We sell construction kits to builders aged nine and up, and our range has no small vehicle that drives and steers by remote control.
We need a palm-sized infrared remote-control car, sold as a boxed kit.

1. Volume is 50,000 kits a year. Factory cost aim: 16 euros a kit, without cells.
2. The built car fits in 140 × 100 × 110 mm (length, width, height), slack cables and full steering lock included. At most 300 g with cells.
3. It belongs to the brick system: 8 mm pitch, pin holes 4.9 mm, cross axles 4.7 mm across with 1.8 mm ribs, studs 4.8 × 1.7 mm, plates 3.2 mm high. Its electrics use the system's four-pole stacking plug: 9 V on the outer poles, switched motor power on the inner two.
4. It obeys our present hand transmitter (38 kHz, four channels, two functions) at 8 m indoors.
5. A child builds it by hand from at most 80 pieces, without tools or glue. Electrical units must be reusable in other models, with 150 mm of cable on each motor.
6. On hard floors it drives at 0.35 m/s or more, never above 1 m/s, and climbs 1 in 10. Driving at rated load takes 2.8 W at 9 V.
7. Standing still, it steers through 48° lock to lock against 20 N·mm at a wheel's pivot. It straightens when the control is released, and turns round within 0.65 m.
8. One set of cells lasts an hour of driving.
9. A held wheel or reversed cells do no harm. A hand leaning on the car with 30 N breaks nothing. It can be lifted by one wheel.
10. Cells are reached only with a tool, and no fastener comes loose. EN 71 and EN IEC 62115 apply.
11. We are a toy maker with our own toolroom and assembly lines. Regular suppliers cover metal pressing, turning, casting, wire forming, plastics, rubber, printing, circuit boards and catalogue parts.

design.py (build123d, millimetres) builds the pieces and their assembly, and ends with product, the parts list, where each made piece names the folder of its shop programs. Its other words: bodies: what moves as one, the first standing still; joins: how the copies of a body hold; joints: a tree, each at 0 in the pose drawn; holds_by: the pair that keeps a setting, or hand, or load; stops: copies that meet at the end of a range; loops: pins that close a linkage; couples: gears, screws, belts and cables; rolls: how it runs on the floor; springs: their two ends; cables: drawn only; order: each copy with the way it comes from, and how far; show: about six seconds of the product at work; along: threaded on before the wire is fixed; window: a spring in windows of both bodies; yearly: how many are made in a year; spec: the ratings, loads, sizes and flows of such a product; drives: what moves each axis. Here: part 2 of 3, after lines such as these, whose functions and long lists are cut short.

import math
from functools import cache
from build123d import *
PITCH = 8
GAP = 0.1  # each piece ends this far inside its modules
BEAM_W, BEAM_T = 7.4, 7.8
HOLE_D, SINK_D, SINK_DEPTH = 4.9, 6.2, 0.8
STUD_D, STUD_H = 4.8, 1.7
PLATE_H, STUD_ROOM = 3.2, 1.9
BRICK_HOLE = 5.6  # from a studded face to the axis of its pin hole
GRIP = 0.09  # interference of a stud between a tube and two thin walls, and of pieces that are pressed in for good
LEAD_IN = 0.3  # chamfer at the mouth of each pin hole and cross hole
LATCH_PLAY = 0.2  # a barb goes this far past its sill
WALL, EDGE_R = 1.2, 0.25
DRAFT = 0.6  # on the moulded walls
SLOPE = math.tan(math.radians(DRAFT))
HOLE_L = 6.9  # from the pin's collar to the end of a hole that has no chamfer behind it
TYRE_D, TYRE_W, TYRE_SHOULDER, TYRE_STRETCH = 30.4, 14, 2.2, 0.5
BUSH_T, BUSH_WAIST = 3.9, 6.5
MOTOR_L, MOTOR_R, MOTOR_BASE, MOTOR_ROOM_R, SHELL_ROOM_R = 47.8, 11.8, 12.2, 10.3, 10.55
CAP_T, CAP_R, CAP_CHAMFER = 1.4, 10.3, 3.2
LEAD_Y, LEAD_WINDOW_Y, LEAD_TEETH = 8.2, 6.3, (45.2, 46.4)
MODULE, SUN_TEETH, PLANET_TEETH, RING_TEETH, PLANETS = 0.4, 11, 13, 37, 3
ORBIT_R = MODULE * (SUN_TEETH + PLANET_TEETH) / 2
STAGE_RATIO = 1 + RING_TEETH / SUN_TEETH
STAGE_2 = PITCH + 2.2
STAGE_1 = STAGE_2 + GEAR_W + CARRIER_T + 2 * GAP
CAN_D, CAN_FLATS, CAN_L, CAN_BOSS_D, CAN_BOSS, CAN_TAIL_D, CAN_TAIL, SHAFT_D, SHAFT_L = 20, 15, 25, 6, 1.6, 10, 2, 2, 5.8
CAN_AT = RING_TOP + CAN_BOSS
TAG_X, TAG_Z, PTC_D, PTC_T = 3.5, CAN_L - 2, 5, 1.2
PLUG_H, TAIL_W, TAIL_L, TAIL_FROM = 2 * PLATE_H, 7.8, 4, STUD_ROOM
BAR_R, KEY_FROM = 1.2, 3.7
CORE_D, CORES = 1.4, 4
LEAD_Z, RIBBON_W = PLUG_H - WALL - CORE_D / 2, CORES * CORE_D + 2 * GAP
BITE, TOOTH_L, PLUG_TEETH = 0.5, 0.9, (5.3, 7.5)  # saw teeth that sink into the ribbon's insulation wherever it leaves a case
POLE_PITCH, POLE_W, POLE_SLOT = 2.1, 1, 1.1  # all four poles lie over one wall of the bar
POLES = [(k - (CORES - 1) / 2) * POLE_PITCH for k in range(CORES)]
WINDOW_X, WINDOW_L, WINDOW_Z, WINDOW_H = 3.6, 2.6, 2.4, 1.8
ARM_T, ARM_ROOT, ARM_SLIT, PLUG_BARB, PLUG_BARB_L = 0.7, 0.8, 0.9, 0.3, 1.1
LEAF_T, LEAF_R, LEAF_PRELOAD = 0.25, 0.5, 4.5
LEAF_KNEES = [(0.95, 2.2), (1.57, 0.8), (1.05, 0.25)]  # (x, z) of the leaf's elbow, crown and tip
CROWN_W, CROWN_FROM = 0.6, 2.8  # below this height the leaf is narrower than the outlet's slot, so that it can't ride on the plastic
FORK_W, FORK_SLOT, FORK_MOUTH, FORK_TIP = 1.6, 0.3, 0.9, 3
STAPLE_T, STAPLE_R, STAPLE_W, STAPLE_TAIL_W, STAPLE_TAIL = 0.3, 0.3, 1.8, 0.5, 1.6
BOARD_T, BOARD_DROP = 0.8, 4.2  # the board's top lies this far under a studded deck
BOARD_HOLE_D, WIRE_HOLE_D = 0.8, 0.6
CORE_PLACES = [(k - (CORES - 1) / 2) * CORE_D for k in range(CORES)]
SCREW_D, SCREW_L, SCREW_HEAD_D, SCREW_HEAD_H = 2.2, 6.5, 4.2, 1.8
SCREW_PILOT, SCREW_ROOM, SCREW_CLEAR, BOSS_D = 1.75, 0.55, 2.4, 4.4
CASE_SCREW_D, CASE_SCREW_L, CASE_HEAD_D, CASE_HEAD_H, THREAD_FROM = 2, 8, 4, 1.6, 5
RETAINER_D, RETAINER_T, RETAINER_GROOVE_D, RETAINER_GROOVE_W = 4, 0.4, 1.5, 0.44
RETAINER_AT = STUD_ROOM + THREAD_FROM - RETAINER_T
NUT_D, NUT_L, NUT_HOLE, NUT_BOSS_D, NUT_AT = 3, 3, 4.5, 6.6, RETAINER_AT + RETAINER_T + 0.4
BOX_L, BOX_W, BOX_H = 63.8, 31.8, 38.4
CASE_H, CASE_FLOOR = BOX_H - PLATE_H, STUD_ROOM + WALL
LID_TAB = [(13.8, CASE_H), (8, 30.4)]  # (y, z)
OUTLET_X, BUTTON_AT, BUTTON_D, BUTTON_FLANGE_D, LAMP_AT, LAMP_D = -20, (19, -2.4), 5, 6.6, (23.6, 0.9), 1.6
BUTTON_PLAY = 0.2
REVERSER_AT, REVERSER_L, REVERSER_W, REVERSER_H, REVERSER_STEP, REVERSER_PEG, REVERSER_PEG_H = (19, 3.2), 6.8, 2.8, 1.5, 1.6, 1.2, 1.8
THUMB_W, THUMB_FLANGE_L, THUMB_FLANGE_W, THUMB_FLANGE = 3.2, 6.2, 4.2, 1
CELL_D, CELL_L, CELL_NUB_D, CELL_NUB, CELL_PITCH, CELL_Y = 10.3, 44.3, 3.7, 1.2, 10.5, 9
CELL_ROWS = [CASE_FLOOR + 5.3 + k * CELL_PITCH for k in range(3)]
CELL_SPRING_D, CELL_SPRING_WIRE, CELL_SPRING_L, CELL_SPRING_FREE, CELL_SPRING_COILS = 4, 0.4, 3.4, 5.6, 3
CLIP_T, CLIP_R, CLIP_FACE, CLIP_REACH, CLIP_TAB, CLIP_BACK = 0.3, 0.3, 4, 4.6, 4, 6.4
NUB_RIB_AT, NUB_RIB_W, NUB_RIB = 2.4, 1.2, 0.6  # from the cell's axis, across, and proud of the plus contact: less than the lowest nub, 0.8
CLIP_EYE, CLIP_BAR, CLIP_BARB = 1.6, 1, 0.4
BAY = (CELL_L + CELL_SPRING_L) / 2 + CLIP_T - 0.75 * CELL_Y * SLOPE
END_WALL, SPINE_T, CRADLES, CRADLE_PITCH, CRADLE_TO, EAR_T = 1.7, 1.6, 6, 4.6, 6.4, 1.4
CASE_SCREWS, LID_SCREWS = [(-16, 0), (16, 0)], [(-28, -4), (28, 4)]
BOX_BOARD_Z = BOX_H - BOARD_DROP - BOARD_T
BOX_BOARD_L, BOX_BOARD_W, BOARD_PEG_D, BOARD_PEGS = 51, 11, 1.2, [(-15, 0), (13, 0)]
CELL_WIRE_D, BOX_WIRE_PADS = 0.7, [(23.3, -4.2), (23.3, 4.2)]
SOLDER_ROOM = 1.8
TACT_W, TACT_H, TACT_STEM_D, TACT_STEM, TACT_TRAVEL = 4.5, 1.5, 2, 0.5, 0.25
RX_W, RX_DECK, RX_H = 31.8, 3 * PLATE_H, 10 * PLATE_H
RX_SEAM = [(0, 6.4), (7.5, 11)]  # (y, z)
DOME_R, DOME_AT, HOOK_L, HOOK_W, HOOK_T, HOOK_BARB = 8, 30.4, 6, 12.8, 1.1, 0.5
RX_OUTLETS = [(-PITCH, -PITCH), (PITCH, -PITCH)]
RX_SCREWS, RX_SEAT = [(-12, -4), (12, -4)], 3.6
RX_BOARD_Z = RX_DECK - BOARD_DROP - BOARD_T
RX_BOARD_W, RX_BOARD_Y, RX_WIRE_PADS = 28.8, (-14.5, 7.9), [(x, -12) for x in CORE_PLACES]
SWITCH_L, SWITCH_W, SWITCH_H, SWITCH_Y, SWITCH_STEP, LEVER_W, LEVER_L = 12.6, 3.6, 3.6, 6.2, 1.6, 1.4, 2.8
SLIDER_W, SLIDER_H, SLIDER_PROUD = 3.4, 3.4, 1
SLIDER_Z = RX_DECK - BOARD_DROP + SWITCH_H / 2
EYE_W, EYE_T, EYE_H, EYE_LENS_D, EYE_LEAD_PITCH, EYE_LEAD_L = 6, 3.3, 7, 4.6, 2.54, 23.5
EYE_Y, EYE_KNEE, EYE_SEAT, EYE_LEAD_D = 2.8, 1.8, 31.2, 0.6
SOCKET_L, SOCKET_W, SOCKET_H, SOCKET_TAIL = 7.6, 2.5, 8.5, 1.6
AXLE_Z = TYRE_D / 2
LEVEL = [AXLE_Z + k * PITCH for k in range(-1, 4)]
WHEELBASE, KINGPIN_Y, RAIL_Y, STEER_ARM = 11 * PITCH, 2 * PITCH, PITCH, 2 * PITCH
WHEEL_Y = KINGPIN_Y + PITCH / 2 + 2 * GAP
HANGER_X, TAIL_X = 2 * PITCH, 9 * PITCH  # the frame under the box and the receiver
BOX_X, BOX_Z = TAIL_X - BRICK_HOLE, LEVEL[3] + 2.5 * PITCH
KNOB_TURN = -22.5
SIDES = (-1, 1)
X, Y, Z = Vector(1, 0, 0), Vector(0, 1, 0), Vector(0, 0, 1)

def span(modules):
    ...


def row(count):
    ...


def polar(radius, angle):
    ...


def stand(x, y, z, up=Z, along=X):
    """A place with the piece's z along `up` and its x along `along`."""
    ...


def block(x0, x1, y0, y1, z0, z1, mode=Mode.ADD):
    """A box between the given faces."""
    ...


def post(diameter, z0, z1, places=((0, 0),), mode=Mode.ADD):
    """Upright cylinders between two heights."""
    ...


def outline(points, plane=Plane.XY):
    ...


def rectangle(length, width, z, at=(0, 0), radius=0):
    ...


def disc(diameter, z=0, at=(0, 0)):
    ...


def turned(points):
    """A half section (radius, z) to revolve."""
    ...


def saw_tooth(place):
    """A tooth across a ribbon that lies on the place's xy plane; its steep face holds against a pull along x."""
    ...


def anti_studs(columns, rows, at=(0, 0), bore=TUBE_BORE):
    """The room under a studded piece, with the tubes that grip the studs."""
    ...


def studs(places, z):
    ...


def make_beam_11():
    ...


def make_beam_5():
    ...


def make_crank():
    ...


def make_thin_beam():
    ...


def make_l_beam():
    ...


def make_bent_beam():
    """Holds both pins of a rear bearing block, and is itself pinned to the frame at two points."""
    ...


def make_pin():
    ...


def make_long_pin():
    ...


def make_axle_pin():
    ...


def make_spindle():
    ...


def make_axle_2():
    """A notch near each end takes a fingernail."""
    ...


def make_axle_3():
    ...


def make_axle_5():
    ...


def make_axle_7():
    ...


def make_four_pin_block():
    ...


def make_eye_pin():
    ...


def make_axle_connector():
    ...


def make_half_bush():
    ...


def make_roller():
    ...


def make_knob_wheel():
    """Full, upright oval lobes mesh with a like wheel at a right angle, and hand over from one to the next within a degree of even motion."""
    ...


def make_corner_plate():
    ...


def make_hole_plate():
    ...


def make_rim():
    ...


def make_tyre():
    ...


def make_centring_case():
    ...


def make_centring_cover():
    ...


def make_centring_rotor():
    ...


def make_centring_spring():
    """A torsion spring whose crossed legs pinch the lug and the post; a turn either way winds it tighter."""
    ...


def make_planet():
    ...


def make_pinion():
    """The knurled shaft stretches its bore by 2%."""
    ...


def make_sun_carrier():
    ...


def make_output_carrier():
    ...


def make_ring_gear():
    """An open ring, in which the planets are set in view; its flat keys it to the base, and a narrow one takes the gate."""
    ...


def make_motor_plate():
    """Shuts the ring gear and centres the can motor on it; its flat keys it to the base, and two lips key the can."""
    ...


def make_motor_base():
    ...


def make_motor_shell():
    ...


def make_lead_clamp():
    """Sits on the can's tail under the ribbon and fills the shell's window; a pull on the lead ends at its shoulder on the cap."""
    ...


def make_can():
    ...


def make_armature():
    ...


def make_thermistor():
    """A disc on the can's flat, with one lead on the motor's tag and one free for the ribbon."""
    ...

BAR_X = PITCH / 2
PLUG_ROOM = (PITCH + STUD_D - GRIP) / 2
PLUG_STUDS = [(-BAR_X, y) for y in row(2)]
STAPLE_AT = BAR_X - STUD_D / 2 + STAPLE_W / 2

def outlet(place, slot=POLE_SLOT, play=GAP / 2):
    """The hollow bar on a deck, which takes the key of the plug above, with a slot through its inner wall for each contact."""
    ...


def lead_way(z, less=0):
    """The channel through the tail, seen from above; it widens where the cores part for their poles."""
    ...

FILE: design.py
def make_plug_shell():
    """The tail is open underneath: the ribbon is laid in, over the contacts' forks, before the insert shuts it."""
    half, roof, top, root = span(2) / 2, PLUG_H - WALL, PLUG_H + STUD_H, PLUG_ROOM - WALL / 2
    with BuildPart() as shell:
        extrude(rectangle(2 * half, 2 * half, 0), PLUG_H, taper=DRAFT)
        extrude(rectangle(half + TAIL_L - root, TAIL_W, TAIL_FROM, ((half + TAIL_L + root) / 2, 0)), top - TAIL_FROM, taper=DRAFT)
        extrude(rectangle(2 * PLUG_ROOM, 2 * PLUG_ROOM, 0), STUD_ROOM, mode=Mode.SUBTRACT)
        extrude(rectangle(2 * PLUG_ROOM, 2 * PLUG_ROOM, STUD_ROOM), roof - STUD_ROOM, taper=DRAFT, mode=Mode.SUBTRACT)
        extrude(lead_way(0), roof, mode=Mode.SUBTRACT)
        saw_tooth(stand(sum(PLUG_TEETH) / 2, 0, roof + 2 * GAP, -Z))
        studs(PLUG_STUDS, PLUG_H)
        outlet(Location((0, 0, PLUG_H)), POLE_W - GRIP / 3, 0)
        for side in SIDES:
            for x in (-WINDOW_X, WINDOW_X):
                block(x - WINDOW_L / 2, x + WINDOW_L / 2, side * BAR_X, side * half, WINDOW_Z, WINDOW_Z + WINDOW_H, Mode.SUBTRACT)
            block(half + 1, half + 3, side * (TAIL_W / 2 - 0.25), side * TAIL_W, WINDOW_Z + 0.4, WINDOW_Z + 0.4 + WINDOW_H, Mode.SUBTRACT)
    return shell.part


INSERT_HALF, BARB_FOOT, BED_Z = PLUG_ROOM - GAP, WINDOW_Z + GAP, LEAD_Z - CORE_D / 2
ARM_END, FRAME_HALF = WINDOW_X + WINDOW_L / 2 - GAP, INSERT_HALF - ARM_T - ARM_SLIT
LEAF_X, FORK_X = [STAPLE_AT + side * (STAPLE_W - LEAF_T) / 2 for side in SIDES]


def make_plug_insert():
    """Its bed drives the cores into the forks, its teeth hold the ribbon, and its key lets the plug on one way only."""
    roof, inner, key_to = PLUG_H - WALL, POLES[-1] + FORK_W / 2 + GAP / 2, BAR_X + STUD_D / 2 - WALL - GAP
    with BuildPart() as insert:
        block(-INSERT_HALF, INSERT_HALF, -FRAME_HALF, FRAME_HALF, STUD_ROOM, roof)
        block(-PITCH, PITCH, -inner, inner, BED_Z, roof, Mode.SUBTRACT)
        block(-PITCH, 0, -inner, inner, STUD_ROOM + ARM_ROOT, roof, Mode.SUBTRACT)
        extrude(lead_way(STUD_ROOM, GAP / 2), BED_Z - STUD_ROOM)
        block(0, LEAF_X + LEAF_T, -inner, inner, STUD_ROOM, BED_Z, Mode.SUBTRACT)
        block(2 * FORK_X - KEY_FROM, KEY_FROM, -inner, inner, STUD_ROOM, BED_Z, Mode.SUBTRACT)
        block(KEY_FROM, key_to, -FRAME_HALF, FRAME_HALF, GAP, STUD_ROOM)
        chamfer(insert.edges().group_by(Axis.Z)[0], LEAD_IN)
        block(KEY_FROM, KEY_FROM + 1, -inner, inner, BED_Z, BED_Z + BITE)
        with Locations(*[Location((KEY_FROM + 0.5, y, LEAD_Z), (0, 90, 0)) for y in POLES]):
            Cylinder(CORE_D / 2 - GAP / 10, 1, mode=Mode.SUBTRACT)
        for x in PLUG_TEETH:
            saw_tooth(Location((x, 0, BED_Z)))
        for side in SIDES:
            # Each barb stands at the end of a free arm, which bends 0.3 over 3.9 as the shell goes over it: 2% of strain
            block(-ARM_ROOT / 2, ARM_ROOT / 2, side * FRAME_HALF, side * INSERT_HALF, STUD_ROOM, roof)
            block(-ARM_END, ARM_END, side * (INSERT_HALF - ARM_T), side * INSERT_HALF, STUD_ROOM, roof)
            barb = [(INSERT_HALF, BARB_FOOT), (PLUG_ROOM + PLUG_BARB, BARB_FOOT), (PLUG_ROOM + PLUG_BARB, BARB_FOOT + 0.4), (INSERT_HALF, WINDOW_Z + WINDOW_H - GAP)]
            for end in SIDES:
                extrude(outline([(side * y, z) for y, z in barb], Plane.YZ.offset(end * (ARM_END - PLUG_BARB_L / 2))), PLUG_BARB_L / 2, both=True)
    return insert.part


def formed(points, thickness, radius, width):
    """A strip along a middle line (x, z), bent to an inside radius at each corner."""
    with BuildPart() as strip:
        with BuildLine(Plane.XZ) as line:
            FilletPolyline(*points, radius=radius + thickness / 2)
        way = Vector(points[1][0] - points[0][0], 0, points[1][1] - points[0][1])
        with BuildSketch(Plane((points[0][0], 0, points[0][1]), x_dir=(0, 1, 0), z_dir=way)):
            Rectangle(width, thickness)
        sweep(path=line.line)
    return strip.part


LEAF_LINE = [(FORK_X, FORK_TIP), (FORK_X, PLUG_H + STUD_H - LEAF_T / 2), (LEAF_X, PLUG_H + STUD_H - LEAF_T / 2), (LEAF_X, PLUG_H - WALL - 2 * GAP), *LEAF_KNEES]
# Half of the fork, as (height over its tips, y): the slot's floor, its mouth, a tine and the shoulder that bears on the shell's roof
FORK_SIDE = [(LEAD_Z + 0.3 - FORK_TIP, FORK_SLOT / 2), (0.6, FORK_SLOT / 2), (0, FORK_MOUTH / 2), (0, FORK_W / 2),
             (PLUG_H - WALL - FORK_TIP, FORK_W / 2), (PLUG_H - WALL - FORK_TIP, POLE_W / 2)]


def make_plug_contact():
    """A fork that cuts into its core, a loop over the bar's wall for the next plug, and a leaf whose crown wipes the contact below with 1.1 N."""
    fork = [*[(y, FORK_TIP + up) for up, y in FORK_SIDE], *[(-y, FORK_TIP + up) for up, y in FORK_SIDE[::-1]]]
    with BuildPart() as contact:
        add(formed([(FORK_X, PLUG_H - WALL), *LEAF_LINE[1:]], LEAF_T, LEAF_R, POLE_W))
        for side in SIDES:
            block(0, STAPLE_AT, side * CROWN_W / 2, side * POLE_W, 0, CROWN_FROM, Mode.SUBTRACT)
        extrude(outline(fork, Plane.YZ.offset(FORK_X)), LEAF_T / 2, both=True)
    return contact.part


STAPLE_X = (STAPLE_W - STAPLE_T) / 2
STAPLE_LINE = [(-STAPLE_X, -BOARD_DROP - STAPLE_TAIL), (-STAPLE_X, STUD_H - STAPLE_T / 2), (STAPLE_X, STUD_H - STAPLE_T / 2), (STAPLE_X, -BOARD_DROP - STAPLE_TAIL)]


def make_outlet_contact():
    """A staple that stands on the board by its shoulders; z = 0 is the deck."""
    with BuildPart() as staple:
        add(formed(STAPLE_LINE, STAPLE_T, STAPLE_R, POLE_W))
        for side in SIDES:
            block(-STAPLE_W, STAPLE_W, side * STAPLE_TAIL_W / 2, side * POLE_W, -BOARD_DROP - STAPLE_TAIL, -BOARD_DROP, Mode.SUBTRACT)
    return staple.part


def staple_holes(place):
    return [tuple((place * Location((STAPLE_AT + side * STAPLE_X, y))).position)[:2] for y in POLES for side in SIDES]


# Battery box

BOX_OUTLET = Location((OUTLET_X + BAR_X, 0, BOX_H), 180)


def lid_tab(x, grow=0):
    (wide, top), (narrow, low) = LID_TAB
    return outline([(-wide - grow, top), (-narrow - grow, low - grow), (narrow + grow, low - grow), (wide + grow, top)], Plane.YZ.offset(x))


def make_box_case():
    with BuildPart() as case:
        extrude(rectangle(BOX_L, BOX_W, CASE_H, radius=0.3), -CASE_H, taper=DRAFT / 1.15)
        extrude(rectangle(BOX_L - 2 * WALL, BOX_W - 2 * WALL, CASE_H), CASE_FLOOR - CASE_H, taper=DRAFT / 1.15, mode=Mode.SUBTRACT)
        extrude(anti_studs(8, 4), STUD_ROOM, mode=Mode.SUBTRACT)
        extrude(lid_tab(0, GAP), BOX_L, both=True, mode=Mode.SUBTRACT)
        post(SCREW_CLEAR, 0, CASE_FLOOR, CASE_SCREWS, Mode.SUBTRACT)
    return case.part


def make_box_lid():
    roof, spared = BOX_H - WALL, (OUTLET_X, 2.5 * PITCH)
    with BuildPart() as lid:
        extrude(rectangle(BOX_L, BOX_W, CASE_H, radius=0.3), PLATE_H, taper=DRAFT)
        extrude(rectangle(BOX_L - 2 * WALL, BOX_W - 2 * WALL, CASE_H), roof - CASE_H, mode=Mode.SUBTRACT)
        for side in SIDES:
            tab = outline([(BOX_L / 2, CASE_H), (BOX_L / 2 - WALL, CASE_H), (BOX_L / 2 - WALL + 0.05, LID_TAB[1][1]), (BOX_L / 2 - 0.05, LID_TAB[1][1])], Plane.XZ)
            with BuildPart(mode=Mode.PRIVATE) as end:
                extrude(tab, BOX_W / 2, both=True)
                extrude(lid_tab(0), BOX_L, mode=Mode.INTERSECT, both=True)
            add(end.part, rotation=(0, 0, 90 - 90 * side))
            inner = BOX_W / 2 - WALL
            for x0, x1 in ((-BAY - 4, -BAY - 1), (BAY + 1, BAY + 4)):
                block(x0, x1, side * (inner - 1.1), side * (inner - GAP), CASE_H - 0.9, roof)
                block(x0, x1, side * (inner - GAP), side * inner, CASE_H, roof)
        studs([(x, y) for x in row(8) for y in row(4) if x not in spared or abs(y) > PITCH], BOX_H)
        outlet(BOX_OUTLET)
        for place in LID_SCREWS:
            extrude(disc(BOSS_D + GAP, roof, place), BOX_BOARD_Z - roof, taper=DRAFT)
            block(place[0], math.copysign(BOX_L / 2 - WALL, place[0]), place[1] - 1.6, place[1] + 1.6, CASE_H, roof)
        post(SCREW_PILOT, BOX_BOARD_Z, BOX_BOARD_Z - EAR_T + SCREW_L + SCREW_ROOM, LID_SCREWS, Mode.SUBTRACT)
        post(BOARD_PEG_D + 2.2, BOX_BOARD_Z + BOARD_T, roof, BOARD_PEGS)
        post(BOARD_PEG_D + 0.2, BOX_BOARD_Z + BOARD_T, roof, BOARD_PEGS, Mode.SUBTRACT)
        post(BUTTON_D + 0.3, roof, BOX_H, [BUTTON_AT], Mode.SUBTRACT)
        post(BUTTON_FLANGE_D + 0.4, roof, roof + BUTTON_PLAY, [BUTTON_AT], Mode.SUBTRACT)
        post(LAMP_D, roof, BOX_H, [LAMP_AT], Mode.SUBTRACT)
        extrude(rectangle(THUMB_W + REVERSER_STEP + 0.4, THUMB_W + 0.4, roof, REVERSER_AT, 0.4), WALL, mode=Mode.SUBTRACT)
    return lid.part


WALL_EDGE = CELL_Y + CLIP_REACH
WALL_FOOT = CELL_ROWS[0] - CLIP_REACH
SIDE_JAW, FOOT_JAW = END_WALL - 2 * SLOPE * (WALL_EDGE - CLIP_BACK), END_WALL
CLIP_SILL = CLIP_REACH - CLIP_BACK + CLIP_BAR


def clip_place(end, side, z):
    return stand(end * (BAY + CELL_Y * SLOPE), side * CELL_Y, z, side * Y, end * X) * Location((0, 0, 0), (0, DRAFT, 0))


LINKS = [clip_place(end, side, CELL_ROWS[k] + CELL_PITCH / 2) for side in SIDES for end, k in ((1, 0), (-1, 1))]
TERMINALS = [clip_place(1, side, CELL_ROWS[2]) for side in SIDES]
CROSS_LINK = stand(-BAY, 0, CELL_ROWS[0], -Z, -X)


def clip_barb(jaw):
    """A ramp on the end wall, which the eye in a contact's jaw snaps over."""
    catch, foot = CLIP_SILL + LATCH_PLAY, CLIP_SILL + CLIP_EYE - LATCH_PLAY
    ramp = [(jaw / 2, catch), (jaw + CLIP_BARB, catch), (jaw + CLIP_BARB, catch + 0.3), (jaw - GAP, foot), (jaw / 2, foot)]
    with BuildPart() as barb:
        extrude(outline(ramp, Plane.XZ), CLIP_EYE / 2 - LATCH_PLAY, both=True)
    return barb.part


def make_cell_holder():
    """A spine with two end walls and a row of cradles; the cells go in from both sides."""
    wall_z, wall_h = (WALL_FOOT + BOX_BOARD_Z) / 2, BOX_BOARD_Z - WALL_FOOT
    with BuildPart() as cradle:
        with BuildSketch(Plane.XZ):
            with Locations((0, wall_z)):
                Rectangle(SPINE_T, wall_h)
        extrude(amount=CRADLE_TO, both=True, taper=DRAFT)
        with Locations(*[Location((0, side * CELL_Y, z), (0, 90, 0)) for side in SIDES for z in CELL_ROWS]):
            Cylinder(CELL_PITCH / 2, 2 * WALL, mode=Mode.SUBTRACT)
    with BuildPart() as holder:
        block(-BAY - GAP, BAY + GAP, -SPINE_T / 2, SPINE_T / 2, WALL_FOOT, BOX_BOARD_Z)
        block(-BAY - GAP, -BAY + 1.5, -WALL, WALL, 0, CELL_ROWS[0] + CLIP_FACE / 2 + 0.3, Mode.SUBTRACT)
        with BuildSketch(Plane.XZ):
            with Locations(*[(side * (BAY + END_WALL / 2), wall_z) for side in SIDES]):
                Rectangle(END_WALL, wall_h)
        extrude(amount=WALL_EDGE, both=True, taper=DRAFT)
        with GridLocations(CRADLE_PITCH, 0, CRADLES, 1):
            add(cradle.part)
        # A rib beside each nub runs out from the spine and holds a reversed cell's flat end off the plus contact
        for side, k, plus in CELLS:
            with BuildSketch(Plane.XZ):
                with Locations((plus * BAY, CELL_ROWS[k] - side * (NUB_RIB_AT + NUB_RIB_W / 2))):
                    Rectangle(2 * (CLIP_T + NUB_RIB), NUB_RIB_W)
            extrude(amount=-side * (WALL_EDGE - WALL), taper=DRAFT)
        for x, y in LID_SCREWS:
            with BuildSketch(Plane.XZ):
                with Locations((x - math.copysign(0.15, x), BOX_BOARD_Z - EAR_T / 2)):
                    Rectangle(5, EAR_T)
            extrude(amount=abs(y) + 2.6, both=True, taper=DRAFT)
        post(SCREW_CLEAR, BOX_BOARD_Z - EAR_T, BOX_BOARD_Z, LID_SCREWS, Mode.SUBTRACT)
        # The spine is notched under the outlet's solder joints
        legs = [x for x, _ in staple_holes(BOX_OUTLET)]
        block(min(legs) - 1.5, max(legs) + 1.5, -SPINE_T, SPINE_T, BOX_BOARD_Z - SOLDER_ROOM, BOX_BOARD_Z, Mode.SUBTRACT)
        # Each insert lies deep in its boss, so that the screw and its clip back out freely
        post(NUT_BOSS_D, CASE_FLOOR, NUT_AT + NUT_HOLE + WALL, CASE_SCREWS)
        post(NUT_D, NUT_AT, NUT_AT + NUT_HOLE, CASE_SCREWS, Mode.SUBTRACT)
        for place in CASE_SCREWS:
            extrude(disc(RETAINER_D + 0.4, NUT_AT, place), CASE_FLOOR - NUT_AT, taper=-DRAFT, mode=Mode.SUBTRACT)
        add([*[place * clip_barb(SIDE_JAW) for place in LINKS + TERMINALS], CROSS_LINK * clip_barb(FOOT_JAW)])
        post(BOARD_PEG_D - 0.05, BOX_BOARD_Z, BOX_BOARD_Z + BOARD_T + 1.5, BOARD_PEGS)
    return holder.part


def clip_line(jaw):
    fold, back = CLIP_REACH + CLIP_R + CLIP_T / 2, jaw + CLIP_T / 2
    return [(-CLIP_T / 2, -CLIP_FACE / 2), (-CLIP_T / 2, fold), (back, fold), (back, CLIP_REACH - CLIP_BACK)]


def cell_clip(spacing, jaw):
    """A face for cells so far apart along y, with a tab at +z that clips over the edge of the end wall."""
    with BuildPart() as clip:
        add(formed(clip_line(jaw), CLIP_T, CLIP_R, CLIP_TAB))
        with BuildSketch(Plane.YZ):
            RectangleRounded(spacing + CLIP_FACE, CLIP_FACE, 0.8)
        extrude(amount=-CLIP_T)
        block(jaw / 2, 2 * jaw, -CLIP_EYE / 2, CLIP_EYE / 2, CLIP_SILL, CLIP_SILL + CLIP_EYE, Mode.SUBTRACT)
    return clip.part


def make_cell_link():
    return cell_clip(CELL_PITCH, SIDE_JAW)


def make_cross_link():
    return cell_clip(2 * CELL_Y, FOOT_JAW)


def make_cell_terminal():
    return cell_clip(0, SIDE_JAW)


def make_cell_spring():
    with BuildPart() as spring:
        post(CELL_SPRING_D, 0, CELL_SPRING_L)
        post(CELL_SPRING_D - 2 * CELL_SPRING_WIRE, 0, CELL_SPRING_L, mode=Mode.SUBTRACT)
    return spring.part


def make_cell():
    with BuildPart() as cell:
        post(CELL_D, 0, CELL_L - CELL_NUB)
        chamfer(cell.edges().filter_by(GeomType.CIRCLE), 0.4)
        post(CELL_NUB_D, CELL_L - CELL_NUB, CELL_L)
    return cell.part


def make_box_board():
    with BuildPart() as board:
        extrude(rectangle(BOX_BOARD_L, BOX_BOARD_W, 0), BOARD_T)
        post(BOARD_PEG_D + GAP, 0, BOARD_T, BOARD_PEGS, Mode.SUBTRACT)
        post(BOARD_HOLE_D, 0, BOARD_T, staple_holes(BOX_OUTLET), Mode.SUBTRACT)
        post(WIRE_HOLE_D, 0, BOARD_T, BOX_WIRE_PADS, Mode.SUBTRACT)
    return board.part


def make_push_switch():
    with BuildPart() as switch:
        block(-TACT_W / 2, TACT_W / 2, -TACT_W / 2, TACT_W / 2, 0, TACT_H)
        post(TACT_STEM_D + 0.06, 0.5 - TACT_TRAVEL, TACT_H, mode=Mode.SUBTRACT)
    return switch.part


def make_push_stem():
    with BuildPart() as stem:
        post(TACT_STEM_D, 0.5, TACT_H + TACT_STEM)
    return stem.part


def make_button():
    under = BOARD_DROP - WALL - TACT_H - TACT_STEM
    with BuildPart() as button:
        post(BUTTON_FLANGE_D, 0, under)
        post(BUTTON_D, under, under + WALL + 1.2)
        fillet(button.edges().sort_by(Axis.Z)[-1], 0.5)
    return button.part


def make_direction_switch():
    reach = (REVERSER_PEG + REVERSER_STEP) / 2
    with BuildPart() as switch:
        block(-REVERSER_L / 2, REVERSER_L / 2, -REVERSER_W / 2, REVERSER_W / 2, 0, REVERSER_H)
        block(-reach, reach, -REVERSER_PEG / 2 - 0.03, REVERSER_PEG / 2 + 0.03, 0.3, REVERSER_H, Mode.SUBTRACT)
        block(-reach - 1.5, reach + 1.5, -1, 1, 0.3, 1.2, Mode.SUBTRACT)
    return switch.part


def make_direction_lever():
    half = REVERSER_PEG / 2
    with BuildPart() as lever:
        block(-half, half, -half, half, 1, REVERSER_H + REVERSER_PEG_H)
        block(-half - 1.5, half + 1.5, -0.97, 0.97, 0.33, 1.17)
    return lever.part


def make_direction_slider():
    """Its flange lies under the lid's slot; z = 0 is the board's top."""
    roof, socket = BOARD_DROP - WALL - GAP, (REVERSER_PEG - GRIP / 3) / 2
    with BuildPart() as slider:
        extrude(rectangle(THUMB_FLANGE_L, THUMB_FLANGE_W, roof - THUMB_FLANGE, radius=0.6), THUMB_FLANGE)
        extrude(rectangle(THUMB_W, THUMB_W, roof), WALL + SLIDER_PROUD, taper=DRAFT)
        chamfer(slider.edges().group_by(Axis.Z)[-1], LEAD_IN)
        block(-socket, socket, -socket, socket, 0, REVERSER_H + REVERSER_PEG_H, Mode.SUBTRACT)
    return slider.part


def make_screw():
    with BuildPart() as screw:
        r, head = SCREW_D / 2, SCREW_HEAD_D / 2
        revolve(turned([(0, -SCREW_L), (0.2, -SCREW_L), (r, 1.76 - SCREW_L), (r, 0), (head, 0), (head, 1), (1.4, SCREW_HEAD_H), (0, SCREW_HEAD_H)]), Axis.Z)
    return screw.part


def make_case_screw():
    with BuildPart() as screw:
        r, head, end = CASE_SCREW_D / 2, CASE_HEAD_D / 2, -CASE_SCREW_L
        revolve(turned([(0, end), (r - 0.25, end), (r, end + 0.25), (r, 0), (head, 0), (head, 0.7), (1.2, CASE_HEAD_H), (0, CASE_HEAD_H)]), Axis.Z)
        extrude(disc(CASE_HEAD_D, -THREAD_FROM) - disc(RETAINER_GROOVE_D, -THREAD_FROM), RETAINER_GROOVE_W, mode=Mode.SUBTRACT)
    return screw.part


def make_retainer():
    with BuildPart() as clip:
        post(RETAINER_D, 0, RETAINER_T)
        post(RETAINER_GROOVE_D, 0, RETAINER_T, mode=Mode.SUBTRACT)
        block(0, RETAINER_D, -0.64, 0.64, 0, RETAINER_T, Mode.SUBTRACT)
    return clip.part


def make_threaded_insert():
    with BuildPart() as insert:
        post(NUT_D, -NUT_L, 0)
        post(CASE_SCREW_D, -NUT_L, 0, mode=Mode.SUBTRACT)
    return insert.part


# Receiver

RX_PLACES = [Location((x, y, RX_DECK), -90) for x, y in RX_OUTLETS]
RX_EYES = [Location((side * PITCH, RX_W / 2 - BEAM_T / 2, BRICK_HOLE), (90, 0, 0)) for side in SIDES]
SLIDER_SLOT = SLIDER_W + 3 * SWITCH_STEP
DOME_OPENING = DOME_R - WALL - 0.3


def under_seam(lift=0):
    """All that lies on the base's side of the receiver's seam."""
    (y0, low), (y1, high) = RX_SEAM
    with BuildPart() as region:
        extrude(outline([(-RX_W, -RX_W), (RX_W, -RX_W), (RX_W, high + lift), (y1, high + lift), (y0, low + lift), (-RX_W, low + lift)], Plane.YZ), RX_W, both=True)
    return region.part


def lead_notch():
    """The screws draw base and cover shut on the ribbon, which goes over a tooth of the base and under one of the cover."""
    seam = RX_SEAM[0][1]
    block(-RIBBON_W / 2, RIBBON_W / 2, -RX_W, WALL - RX_W / 2 + 0.5, seam - CORE_D / 2, seam + CORE_D / 2, Mode.SUBTRACT)


def make_receiver_base():
    high, half = RX_SEAM[1][1], RX_W / 2
    tube_from = half + GAP - HOLE_L
    with BuildPart() as base:
        extrude(rectangle(RX_W, RX_W, high, radius=0.3), -high, taper=DRAFT)
        extrude(rectangle(RX_W - 2 * WALL, RX_W - 2 * WALL, high), CASE_FLOOR - high, taper=DRAFT, mode=Mode.SUBTRACT)
        add(under_seam(), mode=Mode.INTERSECT)
        extrude(anti_studs(4, 4), STUD_ROOM, mode=Mode.SUBTRACT)
        for side in SIDES:
            with BuildPart(mode=Mode.PRIVATE) as tube:
                extrude(rectangle(BEAM_W - 0.3, half - 0.5 - tube_from, CASE_FLOOR - GAP, (0, (half - 0.5 + tube_from) / 2)), 6.1, taper=DRAFT)
                chamfer(tube.edges().filter_by(Axis.Y).group_by(Axis.Z)[-1], 1.7)
            add(Pos(X=side * PITCH) * tube.part)
            block(side * 2 * BAR_X - 0.5, side * 2 * BAR_X + 0.5, -half + 0.5, -half + 2.2, CASE_FLOOR - GAP, RX_BOARD_Z)
            block(side * 13.4, side * (half - 0.5), 5, 6.2, CASE_FLOOR - GAP, RX_BOARD_Z)
        with Locations(*RX_EYES):
            post(HOLE_D, -PITCH / 2, BEAM_T / 2 - SINK_DEPTH + GAP, mode=Mode.SUBTRACT)
            post(SINK_D, -PITCH / 2, SINK_DEPTH - BEAM_T / 2, mode=Mode.SUBTRACT)
        for eye in RX_EYES:
            extrude(eye * disc(HOLE_D + 2 * LEAD_IN, SINK_DEPTH - BEAM_T / 2), LEAD_IN + GAP, taper=45, mode=Mode.SUBTRACT)
        post(SCREW_HEAD_D + 2.2, CASE_FLOOR - GAP, RX_BOARD_Z, RX_SCREWS)
        for place in RX_SCREWS:
            extrude(disc(SCREW_HEAD_D + 0.4, STUD_ROOM, place), RX_SEAT - STUD_ROOM, taper=3, mode=Mode.SUBTRACT)
        post(SCREW_CLEAR, RX_SEAT, RX_BOARD_Z, RX_SCREWS, Mode.SUBTRACT)
        extrude(rectangle(SLIDER_SLOT, 3, SLIDER_Z - SLIDER_H / 2 - GAP, (0, half - 0.5)), high, taper=-DRAFT, mode=Mode.SUBTRACT)
        lead_notch()
        saw_tooth(stand(0, 0.2 + TOOTH_L - half, RX_SEAM[0][1] - CORE_D / 2, Z, -Y))
    return base.part


def make_receiver_cover():
    low, high, half = RX_SEAM[0][1], RX_SEAM[1][1], RX_W / 2
    deck, roof = RX_DECK - WALL, RX_H - WALL
    with BuildPart() as cover:
        extrude(rectangle(RX_W, RX_W, low, radius=0.3), RX_H - low, taper=DRAFT)
        extrude(outline([(-RX_W, RX_DECK), (0, RX_DECK), ((RX_H - RX_DECK) * SLOPE, RX_H), (-RX_W, RX_H)], Plane.YZ), RX_W, both=True, mode=Mode.SUBTRACT)
        with BuildPart(mode=Mode.SUBTRACT):
            extrude(rectangle(RX_W - 2 * WALL, RX_W - 2 * WALL, low), roof - low, taper=DRAFT)
            extrude(outline([(-RX_W, deck), (WALL, deck), (WALL + (roof - deck) * SLOPE, roof), (-RX_W, roof)], Plane.YZ), RX_W, both=True, mode=Mode.SUBTRACT)
        add(under_seam(0.05), mode=Mode.SUBTRACT)
        back = (RX_H - RX_DECK) * SLOPE
        with BuildPart():
            with Locations(Location((0, 0, DOME_AT), (-90, 0, 0))):
                post(2 * (DOME_R - WALL) - GAP, 0, 2)
            extrude(rectangle(RX_W, WALL, RX_H, (0, back + WALL / 2)), DOME_R, taper=DRAFT, mode=Mode.INTERSECT)
        for side in SIDES:
            extrude(rectangle(WALL, HOOK_W + 1.4, RX_H - GAP, (side * (DOME_OPENING + WALL / 2), half / 2)), GAP - HOOK_L + 2 + LATCH_PLAY, taper=DRAFT)
        block(-DOME_OPENING, DOME_OPENING, back + WALL, half - WALL - 0.3, roof, RX_H, Mode.SUBTRACT)
        # A tray bridges the opening and carries the detector up in the dome
        block(-EYE_W / 2 - WALL, EYE_W / 2 + WALL, back + WALL / 2, half - WALL, EYE_SEAT - WALL, RX_H)
        block(-EYE_W / 2 - GAP, EYE_W / 2 + GAP, back + WALL, EYE_Y + EYE_KNEE + EYE_H + GAP, EYE_SEAT, RX_H, Mode.SUBTRACT)
        post(EYE_LEAD_D + 0.5, EYE_SEAT - WALL, EYE_SEAT, EYE_LEADS, Mode.SUBTRACT)
        studs([(side * 1.5 * PITCH, y + PITCH) for side in SIDES for y in row(2)], RX_H)
        studs([(x, -BAR_X) for x in row(4)], RX_DECK)
        for place in RX_PLACES:
            outlet(place)
        for x, y in RX_SCREWS:
            post(BOSS_D, RX_BOARD_Z + BOARD_T, deck, [(x, y)])
            block(x, math.copysign(half - 0.5, x), y - 1.6, y + 1.6, low + 0.05, deck)
        post(SCREW_PILOT, RX_BOARD_Z, RX_SEAT + SCREW_L + SCREW_ROOM, RX_SCREWS, Mode.SUBTRACT)
        block(GAP - SLIDER_SLOT / 2, SLIDER_SLOT / 2 - GAP, half - WALL, half - GAP, SLIDER_Z + SLIDER_H / 2 + GAP, high + GAP)
        lead_notch()
        bar_foot = RX_BOARD_Z + BOARD_T + CORE_D
        block(-RIBBON_W / 2, RIBBON_W / 2, WALL - half - GAP, RX_BOARD_Y[0] + WALL, low + CORE_D / 2, deck)
        block(-RIBBON_W / 2, RIBBON_W / 2, RX_BOARD_Y[0], RX_BOARD_Y[0] + WALL, bar_foot, deck)
        saw_tooth(stand(0, RX_BOARD_Y[0] + WALL, bar_foot, -Z, -Y))
    return cover.part


DOME_Y = (RX_H - RX_DECK) * SLOPE, RX_W / 2 - (RX_H - RX_SEAM[0][1]) * SLOPE


def make_window():
    """A smoked dome that lets infrared in and the lamp's light out; two hooks hold it in the tower's roof."""
    back, front = DOME_Y
    with BuildPart() as window:
        with Locations(Location((0, 0, DOME_AT), (-90, 0, 0))):
            post(2 * DOME_R, back, front)
        extrude(rectangle(RX_W, front - back, RX_H, (0, (back + front) / 2)), DOME_R, taper=DRAFT, mode=Mode.INTERSECT)
        with BuildPart(mode=Mode.SUBTRACT):
            with Locations(Location((0, 0, DOME_AT), (-90, 0, 0))):
                post(2 * (DOME_R - WALL), 0, front)
            extrude(rectangle(RX_W, 2 * (front - WALL), RX_H), DOME_R, taper=DRAFT, mode=Mode.INTERSECT)
        face, tip = DOME_OPENING - 0.05, RX_H - HOOK_L
        hook = [(face - HOOK_T - 0.1, RX_H + 3), (face - HOOK_T, tip), (face - 0.1, tip), (face + HOOK_BARB, tip + 1.4),
                (face + HOOK_BARB, tip + 2), (face, tip + 2), (face, RX_H), (face + 0.6, RX_H), (face, RX_H + 3)]
        for side in SIDES:
            extrude(outline([(side * x, z) for x, z in hook], Plane.XZ.offset(-RX_W / 4)), HOOK_W / 2, both=True)
    return window.part


EYE_LEADS = [(k * EYE_LEAD_PITCH, EYE_Y) for k in (-1, 0, 1)]


def make_receiver_board():
    y0, y1 = RX_BOARD_Y
    with BuildPart() as board:
        extrude(rectangle(RX_BOARD_W, y1 - y0, 0, (0, (y0 + y1) / 2)), BOARD_T)
        post(SCREW_CLEAR, 0, BOARD_T, RX_SCREWS, Mode.SUBTRACT)
        post(BOARD_HOLE_D, 0, BOARD_T, [*EYE_LEADS, *[hole for place in RX_PLACES for hole in staple_holes(place)]], Mode.SUBTRACT)
        post(WIRE_HOLE_D, 0, BOARD_T, RX_WIRE_PADS, Mode.SUBTRACT)
    return board.part


def make_detector():
    """It lies in the dome with its lens toward the crown, and its bent leads run down into the socket."""
    foot, knee = EYE_Y + EYE_KNEE, EYE_SEAT + 1.2
    with BuildPart() as detector:
        block(-EYE_W / 2, EYE_W / 2, foot, foot + EYE_H, EYE_SEAT, EYE_SEAT + EYE_T)
        with Locations((0, foot + EYE_H / 2 + 0.5, EYE_SEAT + EYE_T)):
            Sphere(EYE_LENS_D / 2)
        post(EYE_LEAD_D, knee + EYE_KNEE - EYE_LEAD_L, knee + 0.3, EYE_LEADS)
        for x, y in EYE_LEADS:
            block(x - 0.25, x + 0.25, y, foot, knee - 0.25, knee + 0.25)
    return detector.part


def make_detector_socket():
    """z = 0 is the board's top."""
    with BuildPart() as socket:
        block(-SOCKET_L / 2, SOCKET_L / 2, EYE_Y - SOCKET_W / 2, EYE_Y + SOCKET_W / 2, 0, SOCKET_H)
        post(EYE_LEAD_D, -SOCKET_TAIL, 0, EYE_LEADS)
        post(EYE_LEAD_D - 0.04, 2, SOCKET_H, EYE_LEADS, Mode.SUBTRACT)
        for place in EYE_LEADS:
            extrude(disc(1.8, SOCKET_H, place), -0.7, taper=45, mode=Mode.SUBTRACT)
    return socket.part


def make_channel_switch():
    with BuildPart() as switch:
        Box(SWITCH_L, SWITCH_W, SWITCH_H)
        reach = (LEVER_W + 3 * SWITCH_STEP) / 2
        block(-reach, reach, -1, SWITCH_W, -LEVER_W / 2 - 0.03, LEVER_W / 2 + 0.03, Mode.SUBTRACT)
        block(-reach - 2, reach + 2, -1, 0.6, -1.2, 1.2, Mode.SUBTRACT)
    return switch.part


def make_channel_lever():
    with BuildPart() as lever:
        block(-LEVER_W / 2, LEVER_W / 2, 0, SWITCH_W / 2 + LEVER_L, -LEVER_W / 2, LEVER_W / 2)
        block(-LEVER_W / 2 - 2, LEVER_W / 2 + 2, -0.97, 0.57, -1.17, 1.17)
    return lever.part

def make_slider():
    start, end = SWITCH_W / 2 + 0.4, RX_W / 2 - SWITCH_Y + SLIDER_PROUD
    with BuildPart() as slider:
        with BuildSketch(Plane.XZ.offset(-start)):
            Rectangle(SLIDER_W, SLIDER_H)
        extrude(amount=start - end, taper=DRAFT)
        chamfer(slider.edges().group_by(Axis.Y)[-1], 0.4)
        half = (LEVER_W - GRIP / 3) / 2
        block(-half, half, start, SWITCH_W / 2 + LEVER_L, -half, half, Mode.SUBTRACT)
    return slider.part


# Where the pieces stand

def spot(place, *point):
    return list((place * Location(point)).position)


def way(place, direction):
    return list((place * Location(direction)).position - place.position)


MOTORS = [stand(WHEELBASE, 0, LEVEL[3] + PITCH / 2, Z, -Y), stand(HANGER_X + PITCH / 2, 0, AXLE_Z, X, Y)]  # drive, steering
OUTPUT_TURNS = [KNOB_TURN, 0]
BOX = stand(BOX_X, 0, BOX_Z, -X, Y)
RECEIVER = BOX * Location((0, -PITCH, BOX_H + PLUG_H))
OUTLETS = [BOX * BOX_OUTLET, *[RECEIVER * place for place in RX_PLACES]]  # supply, steering, drive
BOX_BOARD, RX_BOARD = BOX * Location((0, 0, BOX_BOARD_Z)), RECEIVER * Location((0, 0, RX_BOARD_Z))
CENTRING = stand(PITCH - BEAM_T / 2, 0, AXLE_Z, X, Y)
REAR_AXLE = stand(WHEELBASE, 0, AXLE_Z, Y) * Location((0, 0, 0), KNOB_TURN)
WHEELS = [*[stand(0, side * WHEEL_Y, AXLE_Z, side * Y) for side in SIDES], *[REAR_AXLE * stand(0, 0, side * WHEEL_Y, side * Z) for side in SIDES]]
PUSH_SWITCH, REVERSER = [BOX_BOARD * Location((*at, BOARD_T)) for at in (BUTTON_AT, REVERSER_AT)]
FORWARD = REVERSER * Location((-REVERSER_STEP / 2, 0, 0))
CHANNEL_SWITCH = RECEIVER * Location((0, SWITCH_Y, SLIDER_Z))
CHANNEL_1 = CHANNEL_SWITCH * Location((-1.5 * SWITCH_STEP, 0, 0))


def turned_by(motor, stages):
    """The place of a motor's output (0), sun carrier (1) or pinion (2)."""
    return MOTORS[motor] * Location((0, 0, 0), OUTPUT_TURNS[motor] * STAGE_RATIO ** stages)


def planet_places(motor, stage):
    """Planets on the output carrier (0) or the sun carrier (1), each turned into mesh with the ring."""
    angles = [OUTPUT_TURNS[motor] * STAGE_RATIO ** stage + 360 * k / PLANETS for k in range(PLANETS)]
    return [MOTORS[motor] * Location((*polar(ORBIT_R, a), (STAGE_2, STAGE_1)[stage]), a * (1 - RING_TEETH / PLANET_TEETH)) for a in angles]


# Cells in the order of the circuit, from minus to plus: side, row and the end that the plus pole faces
CELLS = [(side, k, side * (-1) ** k) for side, rows in ((-1, (2, 1, 0)), (1, (0, 1, 2))) for k in rows]


def contact_face(end, k):
    """How far from the middle a cell of row k meets its contact; the drafted walls lean out."""
    return BAY - CLIP_T + CELL_Y * SLOPE * (end > 0 or k > 0)


def cell_place(side, k, plus):
    return BOX * stand(plus * (contact_face(plus, k) - CELL_L), side * CELL_Y, CELL_ROWS[k], plus * X, Y)


def cell_spring_place(side, k, plus):
    middle = (contact_face(plus, k) - CELL_L - contact_face(-plus, k)) / 2
    return BOX * stand(plus * (middle - CELL_SPRING_L / 2), side * CELL_Y, CELL_ROWS[k], plus * X, Y)


# Ribbon leads. A station is a point on the middle line and the way across the four cores
DRIVE_LEAD = [
    ((94.5, 0, 87.5), (0, 1, 0)), ((90, 0.5, 89.2), (0, 1, 0)), ((81, 2, 87.5), (0, 1, 0)), ((70, 3.5, 82), (0, 1, -0.1)), ((59, 5, 75.5), (0, 1, -0.5)),
    ((47.5, 1.5, 71.5), (-0.4, 0.6, -0.7)), ((39.5, -7.5, 70.5), (-0.6, 0.3, -0.7)), ((35.5, -21, 70.5), (-0.3, 0, -1)),
    ((37, -28.5, 70.5), (-0.2, -0.1, -1)), ((42.5, -31, 70.5), (0, -0.2, -1)), ((48.5, -26.5, 71), (0.3, -0.2, -0.9)),
    ((53, -13, 73), (0.6, 0, -0.8)), ((50.5, -1, 77.5), (0.4, 0.3, -0.8)), ((42.5, 6.5, 81), (0.2, 0.9, -0.4)),
    ((29.5, 8.5, 83), (0, 1, 0)), ((19, 8, 84.5), (0, 1, 0)), ((12.7, 8, 84.6), (0, 1, 0)), ((9.1, 8, 83), (0, 1, 0))]
STEERING_LEAD = [
    ((71.7, 0, 24.9), (0, 1, 0)), ((73.3, 0, 28.6), (0, 1, 0)), ((73.4, 0, 36), (0, 1, 0)), ((73, 0, 47), (0, 1, 0)), ((72, 0, 60), (-0.3, 1, 0)),
    ((67.5, -3.5, 69), (-0.7, 0.7, 0)), ((60, -13.5, 69.5), (-0.9, 0.4, 0)), ((55.5, -24, 68.3), (-1, 0.3, 0)), ((54, -29.5, 70), (-1, 0.3, 0)),
    ((54.5, -31.5, 75), (-1, 0.3, 0)), ((58, -26, 81), (-1, 0.3, 0.1)), ((61, -12, 84), (-0.8, 0, 0.6)), ((57.5, -0.5, 86), (-0.4, -0.3, 0.9)),
    ((49.5, 5, 87), (0, -0.2, 1)), ((39.5, 3, 87), (0.2, -0.3, 0.9)), ((31.5, -5.5, 85.5), (0.2, -0.4, 0.9)), ((22, -8.5, 84.5), (0, -0.9, 0.4)),
    ((12.7, -8, 84.6), (0, -1, 0)), ((9.1, -8, 83), (0, -1, 0))]
SUPPLY_LEAD = [
    ((15.5, 0, 82), (0, 1, 0)), ((18.5, -2, 88), (0.4, 0.9, -0.2)), ((26, -4.5, 91.5), (0.2, 0.3, -0.9)), ((37, -4, 93.5), (0, -0.6, -0.8)),
    ((51, -2, 93.5), (0, -1, -0.2)), ((65, -3.5, 91), (-0.2, -0.9, 0.4)), ((75.5, -11.5, 87), (-0.4, -0.5, 0.8)), ((80, -25.5, 79), (-0.4, -0.4, 0.8)),
    ((78.5, -39, 70), (-0.4, -0.4, 0.8)), ((71, -48, 61), (-0.6, 0, 0.8)), ((58.5, -49, 55), (-0.1, 0.6, 0.8)), ((42.5, -42, 52), (0.2, 0.6, 0.7)),
    ((28, -34.5, 51), (0.2, 0.3, 0.9))]


def end_at(place, point, direction):
    return [spot(place, *point), way(place, Vector(direction).normalized())]


def from_motor(motor, k):
    """The middle cores start on a tag and on the thermistor; the outer ones are cut flush just past the clamp, over the can's plastic end cap."""
    place, x, tag = MOTORS[motor], CORE_PLACES[k], CAN_AT + TAG_Z
    start = {1: ((0.5 - TAG_X, LEAD_Y, tag), (1, 0, 0.5)), 2: ((x, LEAD_Y, tag - 1), Z)}.get(k, ((x, LEAD_Y, CAN_AT + CAN_L - 0.5), Z))
    return [end_at(place, *start), end_at(place, (x, LEAD_Y, MOTOR_L - CAP_T), Z), end_at(place, (x, LEAD_Y, MOTOR_L + 0.3), Z)]


def from_receiver(k):
    stations = (RX_WIRE_PADS[k][1], RX_BOARD_Z + BOARD_T + CORE_D / 2), (-RX_W / 2, RX_SEAM[0][1])
    return [end_at(RECEIVER, (CORE_PLACES[k], y, z), -Y) for y, z in stations]


def into_plug(outlet_number, k):
    """The slit end of the ribbon fans out to the forks."""
    stations = (PITCH + TAIL_L, CORE_PLACES[k]), (PITCH + 0.5, CORE_PLACES[k]), (KEY_FROM + 0.5, POLES[k]), (FORK_X, POLES[k])
    return [end_at(OUTLETS[outlet_number], (x, y, LEAD_Z), -X) for x, y in stations]


def core(start, stations, offset, end):
    """One core of a ribbon, from its terminal past the stations to its terminal."""
    points = [Vector(start[-1][0]), *[Vector(at) + Vector(across).normalized() * offset for at, across in stations], Vector(end[0][0])]
    through = []
    for before, at, after in zip(points, points[1:], points[2:]):
        back, ahead = at - before, after - at
        through.append([list(at), list((back / back.length ** 2 + ahead / ahead.length ** 2).normalized())])
    return {"d": CORE_D, "finish": "black plastic", "through": [["frame", *point] for point in (*start, *through, *end)]}


def cell_wire(side):
    """From the back of a cell terminal's tab, where no cell touches the joint, over to its pad on the box board."""
    (x, y), top = BOX_WIRE_PADS[side > 0], BOX_BOARD_Z + BOARD_T
    back, out = BAY + END_WALL + CLIP_T + CELL_WIRE_D / 2 + GAP, side * (CELL_Y + 2.5)
    over = Vector(back - x, out - y, 0)
    ends = [((back, out, CELL_ROWS[2]), Z), ((back, out, CELL_ROWS[2] + 3), Z), ((x + 0.3 * over.X, y + 0.3 * over.Y, top + 2.4), -over), ((x, y, top), -Z)]
    return {"d": CELL_WIRE_D, "finish": "red plastic" if side > 0 else "black plastic", "through": [["frame", *end_at(BOX, *one)] for one in ends]}


CABLES = [
    *[core(from_motor(0, k), DRIVE_LEAD, -CORE_PLACES[k], into_plug(2, CORES - 1 - k)) for k in range(CORES)],
    *[core(from_motor(1, k), STEERING_LEAD, CORE_PLACES[k], into_plug(1, CORES - 1 - k)) for k in range(CORES)],
    *[core(from_receiver(k), SUPPLY_LEAD, CORE_PLACES[k], into_plug(0, k)) for k in range(CORES)],
    *[cell_wire(side) for side in SIDES],
]

if __name__ == "__main__":
    beam_11, beam_5, bent_beam, l_beam, four_pin_block = make_beam_11(), make_beam_5(), make_bent_beam(), make_l_beam(), make_four_pin_block()
    pin, long_pin, axle_2, spindle, axle_3 = make_pin(), make_long_pin(), make_axle_2(), make_spindle(), make_axle_3()
    connector, knob_wheel, rim, tyre = make_axle_connector(), make_knob_wheel(), make_rim(), make_tyre()
    hole_plate, corner_plate, screw = make_hole_plate(), make_corner_plate(), make_screw()
    case_screw, retainer, threaded_insert = make_case_screw(), make_retainer(), make_threaded_insert()
    motor_plate, lead_clamp = make_motor_plate(), make_lead_clamp()
    motor_base, motor_shell, ring_gear, can, armature = make_motor_base(), make_motor_shell(), make_ring_gear(), make_can(), make_armature()
    output_carrier, sun_carrier, pinion, planet, thermistor = make_output_carrier(), make_sun_carrier(), make_pinion(), make_planet(), make_thermistor()
    plug_shell, plug_insert, plug_contact, outlet_contact = make_plug_shell(), make_plug_insert(), make_plug_contact(), make_outlet_contact()
    cell, cell_spring, cell_link, cell_terminal = make_cell(), make_cell_spring(), make_cell_link(), make_cell_terminal()
    joint = [z + PITCH / 2 for z in LEVEL]  # heights at which two levels meet
    assembly = Compound(children=[
        *[stand(TAIL_X - 5 * PITCH, side * RAIL_Y, LEVEL[3]) * beam_11 for side in SIDES],  # Beam 11
        stand(0, 0, LEVEL[0], Z, Y) * beam_5,  # Beam 5-1
        stand(0, 0, LEVEL[2], Z, Y) * beam_5,  # Beam 5-2
        stand(-STEER_ARM, 0, LEVEL[0], Z, Y) * beam_5,  # Beam 5-3
        *[stand(x, 0, LEVEL[3], Z, Y) * beam_5 for x in (WHEELBASE - PITCH, WHEELBASE)],  # Beam 5
        *[stand(TAIL_X, side * KINGPIN_Y, LEVEL[2], -side * Z) * bent_beam for side in SIDES],  # Bent beam
        *[stand(TAIL_X, side * KINGPIN_Y, LEVEL[4], -side * Z) * l_beam for side in SIDES],  # L-beam
        stand(HANGER_X, 0, LEVEL[0], X, Z) * l_beam,  # L-beam-3
        stand(0, RAIL_Y, joint[4] - GAP - BUSH_T / 2, Z, Y) * make_thin_beam(),  # Thin beam-1
        *[stand(x - PITCH, side * KINGPIN_Y, AXLE_Z) * four_pin_block for x in (0, WHEELBASE) for side in SIDES],  # Four-pin block
        stand(0, 0, AXLE_Z, Z, Y) * make_eye_pin(),  # Eye pin-1
        stand(0, -RAIL_Y, joint[2]) * pin,  # Pin-1
        stand(HANGER_X + PITCH / 2, 0, LEVEL[0], X, Y) * pin,  # Pin-2
        *[stand(WHEELBASE, side * PITCH, joint[3]) * pin for side in SIDES],  # Pin
        stand(WHEELBASE - PITCH, 0, joint[3], Z, Y) * pin,  # Pin-5
        *[stand(WHEELBASE, side * KINGPIN_Y, joint[3]) * pin for side in SIDES],  # Pin
        *[stand(TAIL_X, side * KINGPIN_Y, joint[4], Z, Y) * pin for side in SIDES],  # Pin
        stand(PITCH / 2 - STEER_ARM, 0, LEVEL[2], X, Y) * pin,  # Pin-10
        stand(HANGER_X + PITCH / 2, 0, LEVEL[2], X, Y) * pin,  # Pin-11
        *[stand(-STEER_ARM, side * PITCH, joint[0]) * long_pin for side in SIDES],  # Long pin
        *[stand(TAIL_X, side * RAIL_Y, joint[3], -Z) * long_pin for side in SIDES],  # Long pin
        *[stand(WHEELBASE - PITCH, side * KINGPIN_Y, joint[2]) * long_pin for side in SIDES],  # Long pin
        stand(0, RAIL_Y, joint[2]) * long_pin,  # Long pin-7
        stand(0, 0, LEVEL[3], X, Y) * connector,  # Axle connector-1
        stand(HANGER_X, RAIL_Y, AXLE_Z, Z, Y) * connector,  # Axle connector-2
        stand(HANGER_X, RAIL_Y, joint[2]) * make_axle_pin(),  # Axle pin-1
        stand(HANGER_X - PITCH / 2, 0, LEVEL[3], X, Y) * axle_2,  # Axle 2-1
        stand(0, 0, joint[3]) * axle_2,  # Axle 2-2
        *[stand(0, side * (KINGPIN_Y + PITCH / 2), AXLE_Z, -side * Y) * spindle for side in SIDES],  # Spindle
        stand(WHEELBASE, 0, LEVEL[3]) * Location((0, 0, 0), KNOB_TURN) * axle_3,  # Axle 3-1
        stand(HANGER_X, RAIL_Y, AXLE_Z, X, Y) * axle_3,  # Axle 3-2
        stand(PITCH, 0, AXLE_Z, X, Y) * make_axle_5(),  # Axle 5-1
        REAR_AXLE * make_axle_7(),  # Axle 7-1
        stand(WHEELBASE, 0, LEVEL[2]) * Location((0, 0, 0), KNOB_TURN) * knob_wheel,  # Knob wheel-1
        REAR_AXLE * Location((0, 0, PITCH)) * knob_wheel,  # Knob wheel-2
        REAR_AXLE * Location((0, 0, -1.25 * PITCH)) * make_half_bush(),  # Half bush-1
        stand(-PITCH, 0, joint[1], X, Z) * make_crank(),  # Crank-1
        stand(-STEER_ARM, 0, LEVEL[2], X, Y) * make_roller(),  # Roller-1
        *[place * rim for place in WHEELS],  # Rim
        *[place * Location((0, 0, TYRE_W / 2)) * tyre for place in WHEELS],  # Tyre
        *[BOX * Location((side * KINGPIN_Y, 0, -PLATE_H)) * hole_plate for side in SIDES],  # Hole plate
        *[BOX * Location((PITCH, -PITCH, BOX_H + k * PLATE_H)) * corner_plate for k in range(2)],  # Corner plate
        CENTRING * make_centring_case(),  # Centring case-1
        CENTRING * make_centring_cover(),  # Centring cover-1
        CENTRING * make_centring_rotor(),  # Centring rotor-1
        CENTRING * make_centring_spring(),  # Centring spring-1
        *[place * motor_base for place in MOTORS],  # Motor base
        *[place * motor_shell for place in MOTORS],  # Motor shell
        *[place * ring_gear for place in MOTORS],  # Ring gear
        *[place * motor_plate for place in MOTORS],  # Motor plate
        *[place * lead_clamp for place in MOTORS],  # Lead clamp
        *[turned_by(motor, 0) * output_carrier for motor in range(2)],  # Output carrier
        *[turned_by(motor, 1) * sun_carrier for motor in range(2)],  # Sun carrier
        *[turned_by(motor, 2) * pinion for motor in range(2)],  # Pinion
        *[place * planet for motor in range(2) for stage in range(2) for place in planet_places(motor, stage)],  # Planet
        *[place * Location((0, 0, CAN_AT)) * can for place in MOTORS],  # Can motor
        *[place * Location((0, 0, CAN_AT)) * armature for place in MOTORS],  # Armature
        *[place * Location((0, (CAN_FLATS + PTC_T) / 2, CAN_AT + TAG_Z - PTC_D), (90, 0, 0)) * thermistor for place in MOTORS],  # Thermistor
        *[place * plug_shell for place in OUTLETS],  # Plug shell
        *[place * plug_insert for place in OUTLETS],  # Plug insert
        *[place * Location((0, y, 0)) * plug_contact for place in OUTLETS for y in POLES],  # Plug contact
        *[place * Location((STAPLE_AT, y, 0)) * outlet_contact for place in OUTLETS for y in POLES],  # Outlet contact
        BOX * make_box_case(),  # Box case-1
        BOX * make_box_lid(),  # Box lid-1
        BOX * make_cell_holder(),  # Cell holder-1
        BOX_BOARD * make_box_board(),  # Box board-1
        PUSH_SWITCH * make_push_switch(),  # Push switch-1
        PUSH_SWITCH * make_push_stem(),  # Push stem-1
        PUSH_SWITCH * Location((0, 0, TACT_H + TACT_STEM)) * make_button(),  # Button-1
        REVERSER * make_direction_switch(),  # Direction switch-1
        FORWARD * make_direction_lever(),  # Direction lever-1
        FORWARD * make_direction_slider(),  # Direction slider-1
        *[BOX * place * cell_link for place in LINKS],  # Cell link
        BOX * CROSS_LINK * make_cross_link(),  # Cross link-1
        *[BOX * place * cell_terminal for place in TERMINALS],  # Cell terminal
        *[cell_spring_place(*one) * cell_spring for one in CELLS],  # Cell spring
        *[cell_place(*one) * cell for one in CELLS],  # Cell
        RECEIVER * make_receiver_base(),  # Receiver base-1
        RECEIVER * make_receiver_cover(),  # Receiver cover-1
        RECEIVER * make_window(),  # Window-1
        RX_BOARD * make_receiver_board(),  # Receiver board-1
        RECEIVER * make_detector(),  # Detector-1
        RX_BOARD * Location((0, 0, BOARD_T)) * make_detector_socket(),  # Detector socket-1
        CHANNEL_SWITCH * make_channel_switch(),  # Channel switch-1
        CHANNEL_1 * make_channel_lever(),  # Channel lever-1
        CHANNEL_1 * make_slider(),  # Slider-1
        *[BOX * stand(x, y, BOX_BOARD_Z - EAR_T, -Z) * screw for x, y in LID_SCREWS],  # Screw
        *[RECEIVER * stand(x, y, RX_SEAT, -Z) * screw for x, y in RX_SCREWS],  # Screw
        *[BOX * stand(x, y, STUD_ROOM, -Z) * case_screw for x, y in CASE_SCREWS],  # Case screw
        *[BOX * Location((x, y, RETAINER_AT)) * retainer for x, y in CASE_SCREWS],  # Retainer
        *[BOX * stand(x, y, NUT_AT, -Z) * threaded_insert for x, y in CASE_SCREWS],  # Threaded insert
    ])
